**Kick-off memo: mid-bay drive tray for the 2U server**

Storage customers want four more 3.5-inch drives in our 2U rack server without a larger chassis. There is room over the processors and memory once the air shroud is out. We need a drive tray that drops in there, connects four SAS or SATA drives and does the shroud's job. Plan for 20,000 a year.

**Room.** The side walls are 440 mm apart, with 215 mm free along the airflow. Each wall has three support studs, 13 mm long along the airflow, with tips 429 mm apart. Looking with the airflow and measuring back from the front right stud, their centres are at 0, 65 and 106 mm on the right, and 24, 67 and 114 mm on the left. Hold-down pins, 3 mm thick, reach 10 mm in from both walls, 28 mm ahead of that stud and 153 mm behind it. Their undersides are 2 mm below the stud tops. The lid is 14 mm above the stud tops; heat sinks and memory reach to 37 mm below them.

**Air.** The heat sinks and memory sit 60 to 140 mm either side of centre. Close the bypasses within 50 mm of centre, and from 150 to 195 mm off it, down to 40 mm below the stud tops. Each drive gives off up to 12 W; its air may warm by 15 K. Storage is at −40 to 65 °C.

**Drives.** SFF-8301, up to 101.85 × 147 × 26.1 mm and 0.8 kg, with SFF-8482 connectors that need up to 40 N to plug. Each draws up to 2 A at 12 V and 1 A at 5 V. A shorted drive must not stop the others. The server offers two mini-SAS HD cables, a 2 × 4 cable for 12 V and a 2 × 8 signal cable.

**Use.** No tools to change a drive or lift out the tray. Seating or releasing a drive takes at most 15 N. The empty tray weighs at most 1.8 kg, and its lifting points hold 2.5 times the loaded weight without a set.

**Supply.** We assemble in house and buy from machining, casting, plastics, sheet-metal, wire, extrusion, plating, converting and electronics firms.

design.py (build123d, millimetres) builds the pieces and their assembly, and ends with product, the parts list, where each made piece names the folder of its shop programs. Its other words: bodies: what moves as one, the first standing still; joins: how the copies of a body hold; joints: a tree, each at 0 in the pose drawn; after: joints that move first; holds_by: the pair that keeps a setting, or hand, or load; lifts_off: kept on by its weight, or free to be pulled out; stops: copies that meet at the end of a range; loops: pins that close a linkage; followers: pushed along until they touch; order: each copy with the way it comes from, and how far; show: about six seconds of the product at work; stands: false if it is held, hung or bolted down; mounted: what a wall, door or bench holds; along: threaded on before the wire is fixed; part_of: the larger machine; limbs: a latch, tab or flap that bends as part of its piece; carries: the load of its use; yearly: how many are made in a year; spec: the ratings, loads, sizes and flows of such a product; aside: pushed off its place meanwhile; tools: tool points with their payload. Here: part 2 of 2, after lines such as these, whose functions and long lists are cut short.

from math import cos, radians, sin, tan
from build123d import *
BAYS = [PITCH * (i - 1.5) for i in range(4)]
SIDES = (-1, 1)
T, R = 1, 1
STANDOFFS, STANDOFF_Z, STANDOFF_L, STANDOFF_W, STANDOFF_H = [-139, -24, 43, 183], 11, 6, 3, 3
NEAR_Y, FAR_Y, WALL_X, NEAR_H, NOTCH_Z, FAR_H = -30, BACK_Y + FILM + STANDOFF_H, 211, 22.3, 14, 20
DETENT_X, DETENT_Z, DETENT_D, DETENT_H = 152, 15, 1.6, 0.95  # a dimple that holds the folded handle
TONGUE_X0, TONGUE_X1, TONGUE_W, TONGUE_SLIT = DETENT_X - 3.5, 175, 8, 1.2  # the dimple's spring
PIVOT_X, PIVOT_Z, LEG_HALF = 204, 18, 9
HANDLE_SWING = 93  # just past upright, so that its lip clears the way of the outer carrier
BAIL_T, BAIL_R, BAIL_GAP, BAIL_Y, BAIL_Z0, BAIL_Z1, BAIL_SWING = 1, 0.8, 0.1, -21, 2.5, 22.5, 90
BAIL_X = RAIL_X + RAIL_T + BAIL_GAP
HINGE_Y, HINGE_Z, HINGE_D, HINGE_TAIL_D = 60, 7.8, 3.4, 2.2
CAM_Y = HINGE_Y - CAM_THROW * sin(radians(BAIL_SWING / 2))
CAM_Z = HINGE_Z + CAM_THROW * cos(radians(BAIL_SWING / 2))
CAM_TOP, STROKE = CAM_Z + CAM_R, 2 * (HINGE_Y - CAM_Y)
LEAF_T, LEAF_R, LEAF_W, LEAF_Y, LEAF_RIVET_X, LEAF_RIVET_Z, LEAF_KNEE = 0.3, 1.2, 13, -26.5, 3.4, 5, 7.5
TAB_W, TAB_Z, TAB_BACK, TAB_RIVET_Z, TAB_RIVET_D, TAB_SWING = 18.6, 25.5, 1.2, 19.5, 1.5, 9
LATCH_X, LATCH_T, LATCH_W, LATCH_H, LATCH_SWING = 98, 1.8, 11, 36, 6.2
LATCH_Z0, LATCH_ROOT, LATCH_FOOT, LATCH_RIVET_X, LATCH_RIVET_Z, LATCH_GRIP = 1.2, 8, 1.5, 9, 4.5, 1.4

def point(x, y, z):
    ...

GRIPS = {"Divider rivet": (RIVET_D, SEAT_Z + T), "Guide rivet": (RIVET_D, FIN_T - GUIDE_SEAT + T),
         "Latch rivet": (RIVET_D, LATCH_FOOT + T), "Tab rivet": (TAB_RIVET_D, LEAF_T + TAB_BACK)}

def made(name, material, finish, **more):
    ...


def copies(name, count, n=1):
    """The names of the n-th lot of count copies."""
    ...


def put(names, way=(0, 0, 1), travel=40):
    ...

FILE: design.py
def build_carrier(n):
    return [
        {"group": f"latch {n}", "steps": [{"put": [f"Latch leaf-{n}"]}, put(f"Release tab-{n}"), put(f"Tab rivet-{n}", (0, -1, 0), 10)]},
        {"group": f"carrier {n}", "steps": [
            {"put": [f"Carrier-{n}"]}, put(f"Carrier film-{n}"),
            *[put(copies("Drive pin", 2, 2 * n - 1 + k), (s, 0, 0), 10) for k, s in enumerate(SIDES)],
            put(f"Bail-{n}"),
            *[put(f"Bail rivet-{2 * n - 1 + k}", (s, 0, 0), 10) for k, s in enumerate(SIDES)],
            put(f"@latch {n}", (0, -1, 0), 15), put(copies("Leaf rivet", 2, n), (0, 1, 0), 10)]}]


def cam_home(bays, holder):
    # each carrier is lowered with its bail up and cammed home; here the pan comes to the carriers, their bails lifted aside
    return [{"put": [f"@carrier {n}" for n in bays]},
            {"put": [holder], "path": [[0, STROKE - 0.2, 0], [0, 0, -40]], "aside": {name: [0, 0, 40] for n in bays for name in bail_copies(n)}}]


STEEL, WIRE, RESIN, BLACK = "galvanised steel DX51D", "cold-heading steel C10C", "PC-ABS V0", "black plastic"

HANDS = {1: ("Left", -1), 2: ("Right", 1)}
NUMBERED = list(enumerate(BAYS, 1))
CONNECTORS = copies("Drive receptacle", 4) + copies("Data header", 2) + ["Power header-1", "Signal header-1"]
handle_copies = lambda n: [f"{HANDS[n][0]} handle-1", f"Label-{n}", *copies("Grip pad", 2, n)]
bail_copies = lambda n: [f"Bail-{n}", f"Latch leaf-{n}", *copies("Leaf rivet", 2, n), f"Release tab-{n}", f"Tab rivet-{n}"]
left_guide = lambda n: f"Divider-{n - 1}" if n > 1 else "Left guide-1"
freed = lambda n: {f"tab {n}": TAB_SWING, **{1: {"Left handle": HANDLE_SWING}, 4: {"Right handle": HANDLE_SWING}}.get(n, {})}

product = {
    "name": "Mid-bay tray for four 3.5-inch drives",
    "yearly": 20000,
    "part_of": "2U rack server", "stands": False, "mounted": ["Pan-1"],
    "pieces": {
        **made("Pan", STEEL, "zinc steel"),
        **made("Baffle", RESIN, BLACK, set=True),
        **made("Divider", RESIN, BLACK),
        **made("Left guide", RESIN, BLACK),
        **made("Right guide", RESIN, BLACK),
        **made("Left handle", STEEL, "zinc steel"),
        **made("Right handle", STEEL, "zinc steel"),
        **made("Grip pad", RESIN, "#a6bdf2 plastic", set=True),
        **made("Label", "PET", "#2e2d2c plastic"),
        **made("Handle rivet", WIRE, "zinc steel", set=True),
        **made("Carrier", "stainless spring steel 301", "stainless steel", flexible=True),
        **made("Carrier film", "PC V0", "#2c2b25 plastic"),
        **made("Drive pin", WIRE, "nickel", set=True),
        **made("Bail", STEEL, "zinc steel"),
        **made("Bail rivet", WIRE, "nickel", set=True),
        **made("Latch leaf", "stainless spring steel 301", "stainless steel", flexible=True),
        **made("Leaf rivet", WIRE, "nickel", set=True),
        **made("Release tab", RESIN, "#e2661f plastic"),
        **made("Backplane", "FR4", "green"),
        **made("Insulator", "PC V0", BLACK),
        **made("Edge cap", RESIN, BLACK),
        **made("Backplane latch", RESIN, BLACK),
        # they hold plastic, so they are semi-tubular and rolled on the steel; drawn solid
        **{name: {"bought": f"RIVET {d:g}x{grip:g}"} for name, (d, grip) in GRIPS.items()},
        "Wave washer": {"bought": "DIN137 M4"},  # its waves fill LEG_GAP; drawn flat
        # the connectors are drawn as their housings, without contacts and tails
        "Drive receptacle": {"bought": "SAS receptacle SFF-8482, 29 contacts, vertical SMT", "finish": BLACK, "material": "LCP", "grams": 3},
        "Data header": {"bought": "mini-SAS HD receptacle SFF-8643, vertical SMT with through-hole shell legs",
                        "finish": "dark grey plastic", "material": "LCP", "grams": 3},
        "Power header": {"bought": "latching power header 2 x 4, 3.0 pitch, 8 A a contact", "finish": BLACK, "material": "LCP", "grams": 2},
        "Signal header": {"bought": "shrouded header 2 x 8, 2.0 pitch", "finish": BLACK, "material": "LCP", "grams": 1},
    },
    "bodies": {
        "frame": ["Pan-1"],
        **{f"{hand} handle": handle_copies(n) for n, (hand, s) in HANDS.items()},
        **{f"carrier {n}": [f"Carrier-{n}", f"Carrier film-{n}", *copies("Drive pin", 4, n), *copies("Bail rivet", 2, n)] for n, x in NUMBERED},
        **{f"bail {n}": bail_copies(n) for n, x in NUMBERED},
    },
    "joins": [
        ["Baffle-1", "Pan-1", "stake"], ["Insulator-1", "Backplane-1", "glue"],
        *[[name, "Pan-1", "stake"] for name in copies("Handle rivet", 4)],
        *[[name, "Backplane-1", "solder"] for name in CONNECTORS],
        *[[f"Edge cap-{n}", "Backplane-1", "snap"] for n in HANDS],
        *[[name, f"{hand} handle-1", "stake"] for n, (hand, s) in HANDS.items() for name in copies("Grip pad", 2, n)],
        *[[f"Label-{n}", f"{hand} handle-1", "glue"] for n, (hand, s) in HANDS.items()],
        *[[f"Carrier film-{n}", f"Carrier-{n}", "glue"] for n, x in NUMBERED],
        *[[name, f"Carrier-{n}", "stake"] for n, x in NUMBERED for name in copies("Drive pin", 4, n) + copies("Bail rivet", 2, n)],
        *[[name, f"Latch leaf-{n}", "stake"] for n, x in NUMBERED for name in copies("Leaf rivet", 2, n)],
    ],
    "limbs": [  # each bends along its length, and is taken to turn about its root
        *[{"name": f"backplane latch {n}", "of": f"Backplane latch-{n}", "box": [[-8, -5, LATCH_ROOT + 1], [8, 1, LATCH_H + 1]],
           "at": point(s * LATCH_X, FAR_Y - STANDOFF_H + LATCH_T / 2, LATCH_ROOT + 1), "axis": [-1, 0, 0], "range": [0, LATCH_SWING]}
          for n, (hand, s) in HANDS.items()],
        *[{"name": f"detent {n}", "of": "Pan-1", "at": point(s * (TONGUE_X1 - 1), FAR_Y + T / 2, DETENT_Z), "axis": [0, 0, s], "range": [0, 0.8],
           "box": [[x, FAR_Y + 3 * k, DETENT_Z + k * (TONGUE_W + TONGUE_SLIT) / 2]
                   for k, x in zip(SIDES, sorted((s * (TONGUE_X0 - 0.1), s * (TONGUE_X1 - 1))))]} for n, (hand, s) in HANDS.items()],
        *[{"name": f"tab {n}", "of": f"Latch leaf-{n}", "with": [f"Release tab-{n}", f"Tab rivet-{n}"], "box": [[-12, -32, LEAF_KNEE + 1.5], [12, -22.6, 23]],
           "at": point(x, -23.6, LEAF_KNEE + 1.5), "axis": [-1, 0, 0], "range": [0, TAB_SWING]} for n, x in NUMBERED],
    ],
    "joints": [
        *[{"name": f"{hand} handle", "type": "hinge", "on": "frame", "moves": f"{hand} handle", "at": point(s * PIVOT_X, 0, PIVOT_Z),
           "axis": [0, s, 0], "range": [0, HANDLE_SWING], "holds_by": [f"Wave washer-{2 * n}", f"{hand} handle-1"]} for n, (hand, s) in HANDS.items()],
        # lips hold a carrier down until it is drawn right back; only there does it lift out
        *[{"name": f"carrier {n}", "type": "slide", "on": "frame", "moves": f"carrier {n}", "at": point(x, HINGE_Y, HINGE_Z),
           "axis": [0, -1, 0], "range": [0, STROKE], "after": freed(n), "lifts_off": True} for n, x in NUMBERED],
        # folded, a bail is latched; upright, its weight keeps it at the carrier's stop; the hand holds it only between
        *[{"name": f"bail {n}", "type": "hinge", "on": f"carrier {n}", "moves": f"bail {n}", "at": point(x, HINGE_Y, HINGE_Z),
           "axis": [-1, 0, 0], "range": [0, BAIL_SWING], "after": freed(n), "holds_by": "hand"} for n, x in NUMBERED],
    ],
    "followers": [{"joint": f"detent {n}", "between": [f"detent {n}", f"{hand} handle-1"], "toward": -1} for n, (hand, s) in HANDS.items()],
    "loops": [{"between": ["frame", f"bail {n}"], "type": "slot", "at": point(x + s * (BAIL_X + BAIL_T / 2), CAM_Y, CAM_Z), "axis": [1, 0, 0],
               "along": [0, 0, 1]} for n, x in NUMBERED for s in SIDES],
    "order": [
        {"group": "pan", "steps": [
            {"put": ["Pan-1"]},
            put(copies("Divider", 3) + copies("Backplane latch", 2)),
            *[{"put": [f"{hand} guide-1"], "path": [[-2 * s, 0, 0], [0, 0, 40]]} for hand, s in HANDS.values()],
            put(copies("Divider rivet", 9)),
            *[put(copies("Guide rivet", 2, n), (s, 0, 0), 10) for n, (hand, s) in HANDS.items()],
            put(copies("Latch rivet", 4), (0, 1, 0), 10)]},
        *[step for n, x in NUMBERED for step in build_carrier(n)],
        *[{"group": f"{hand} handle", "steps": [{"put": [f"{hand} handle-1"]}, put(copies("Grip pad", 2, n) + [f"Label-{n}"])]}
          for n, (hand, s) in HANDS.items()],
        {"group": "tray", "steps": [
            *cam_home((1, 4), "@pan"),
            *[step for n, (hand, s) in HANDS.items() for step in (
                *[put(f"Wave washer-{2 * n - 1 + k}", (0, out, 0), 10) for k, out in enumerate(SIDES)],
                put(f"@{hand} handle"),
                *[put(f"Handle rivet-{2 * n - 1 + k}", (0, out, 0), 10) for k, out in enumerate(SIDES)])],
            put("Baffle-1", (0, 0, -1), 50)]},
        *cam_home((2, 3), "@tray"),  # their bridges cover the baffle's middle pegs, which are staked first
        {"group": "backplane", "steps": [
            {"put": ["Backplane-1"]}, put(CONNECTORS[:4], (0, -1, 0), 15), put(CONNECTORS[4:] + ["Insulator-1"], (0, 1, 0), 15),
            put(copies("Edge cap", 2))]},
        # the handles are swung up for this step; here they are lifted aside
        put("@backplane") | {"aside": {name: [0, 0, 80] for n in HANDS for name in handle_copies(n)}},
    ],

    "stops": [
        *[{"joint": f"{hand} handle", "at": end, "between": [f"{hand} handle-1", "Pan-1"]} for hand, s in HANDS.values() for end in (0, HANDLE_SWING)],
        *[{"joint": f"bail {n}", "at": end, "between": [f"Bail-{n}", other]}
          for n, x in NUMBERED for end, other in ((0, left_guide(n)), (BAIL_SWING, f"Carrier-{n}"))],
        *[{"joint": f"carrier {n}", "at": end, "between": [f"Drive pin-{4 * n - 2}", left_guide(n)]} for n, x in NUMBERED for end in (0, STROKE)],
        *[{"joint": f"backplane latch {n}", "at": LATCH_SWING, "between": [f"backplane latch {n}", "Pan-1"]} for n in HANDS],
    ],
    "carries": [{"on": copies("Drive pin", 16), "newtons": 32}],
    "spec": {
        "size": [436, 192, 53], "grams": 1500, "watts": 48, "volts": 12,
        "mates": [["Carrier-2", "drive 3.5 bay"]],
        # in service the server's lid comes off, the cables are unplugged and both handles are raised
        "swap": {"pull": [0, 0, 1], "grip": "Left handle-1", "release": "Left handle", "tools": False},
        "air": {"in": [0, -1, 0], "watts": 48, "rise": 15},
        "work": [{"drive": "bail 2", "by": "finger", "out": "carrier 2", "travel": 8, "newtons": 40}],
    },
    "show": [
        {"move": {"Left handle": HANDLE_SWING, "Right handle": HANDLE_SWING}, "seconds": 1.3},
        {"move": {"tab 1": TAB_SWING, "tab 3": TAB_SWING}, "seconds": 0.4},
        {"move": {"bail 1": BAIL_SWING, "bail 3": BAIL_SWING}, "seconds": 1.3},
        {"move": {"bail 1": 0, "bail 3": 0}, "seconds": 1.3},
        {"move": {"tab 1": 0, "tab 3": 0}, "seconds": 0.4},
        {"move": {"Left handle": 0, "Right handle": 0}, "seconds": 1.3},
    ],
}
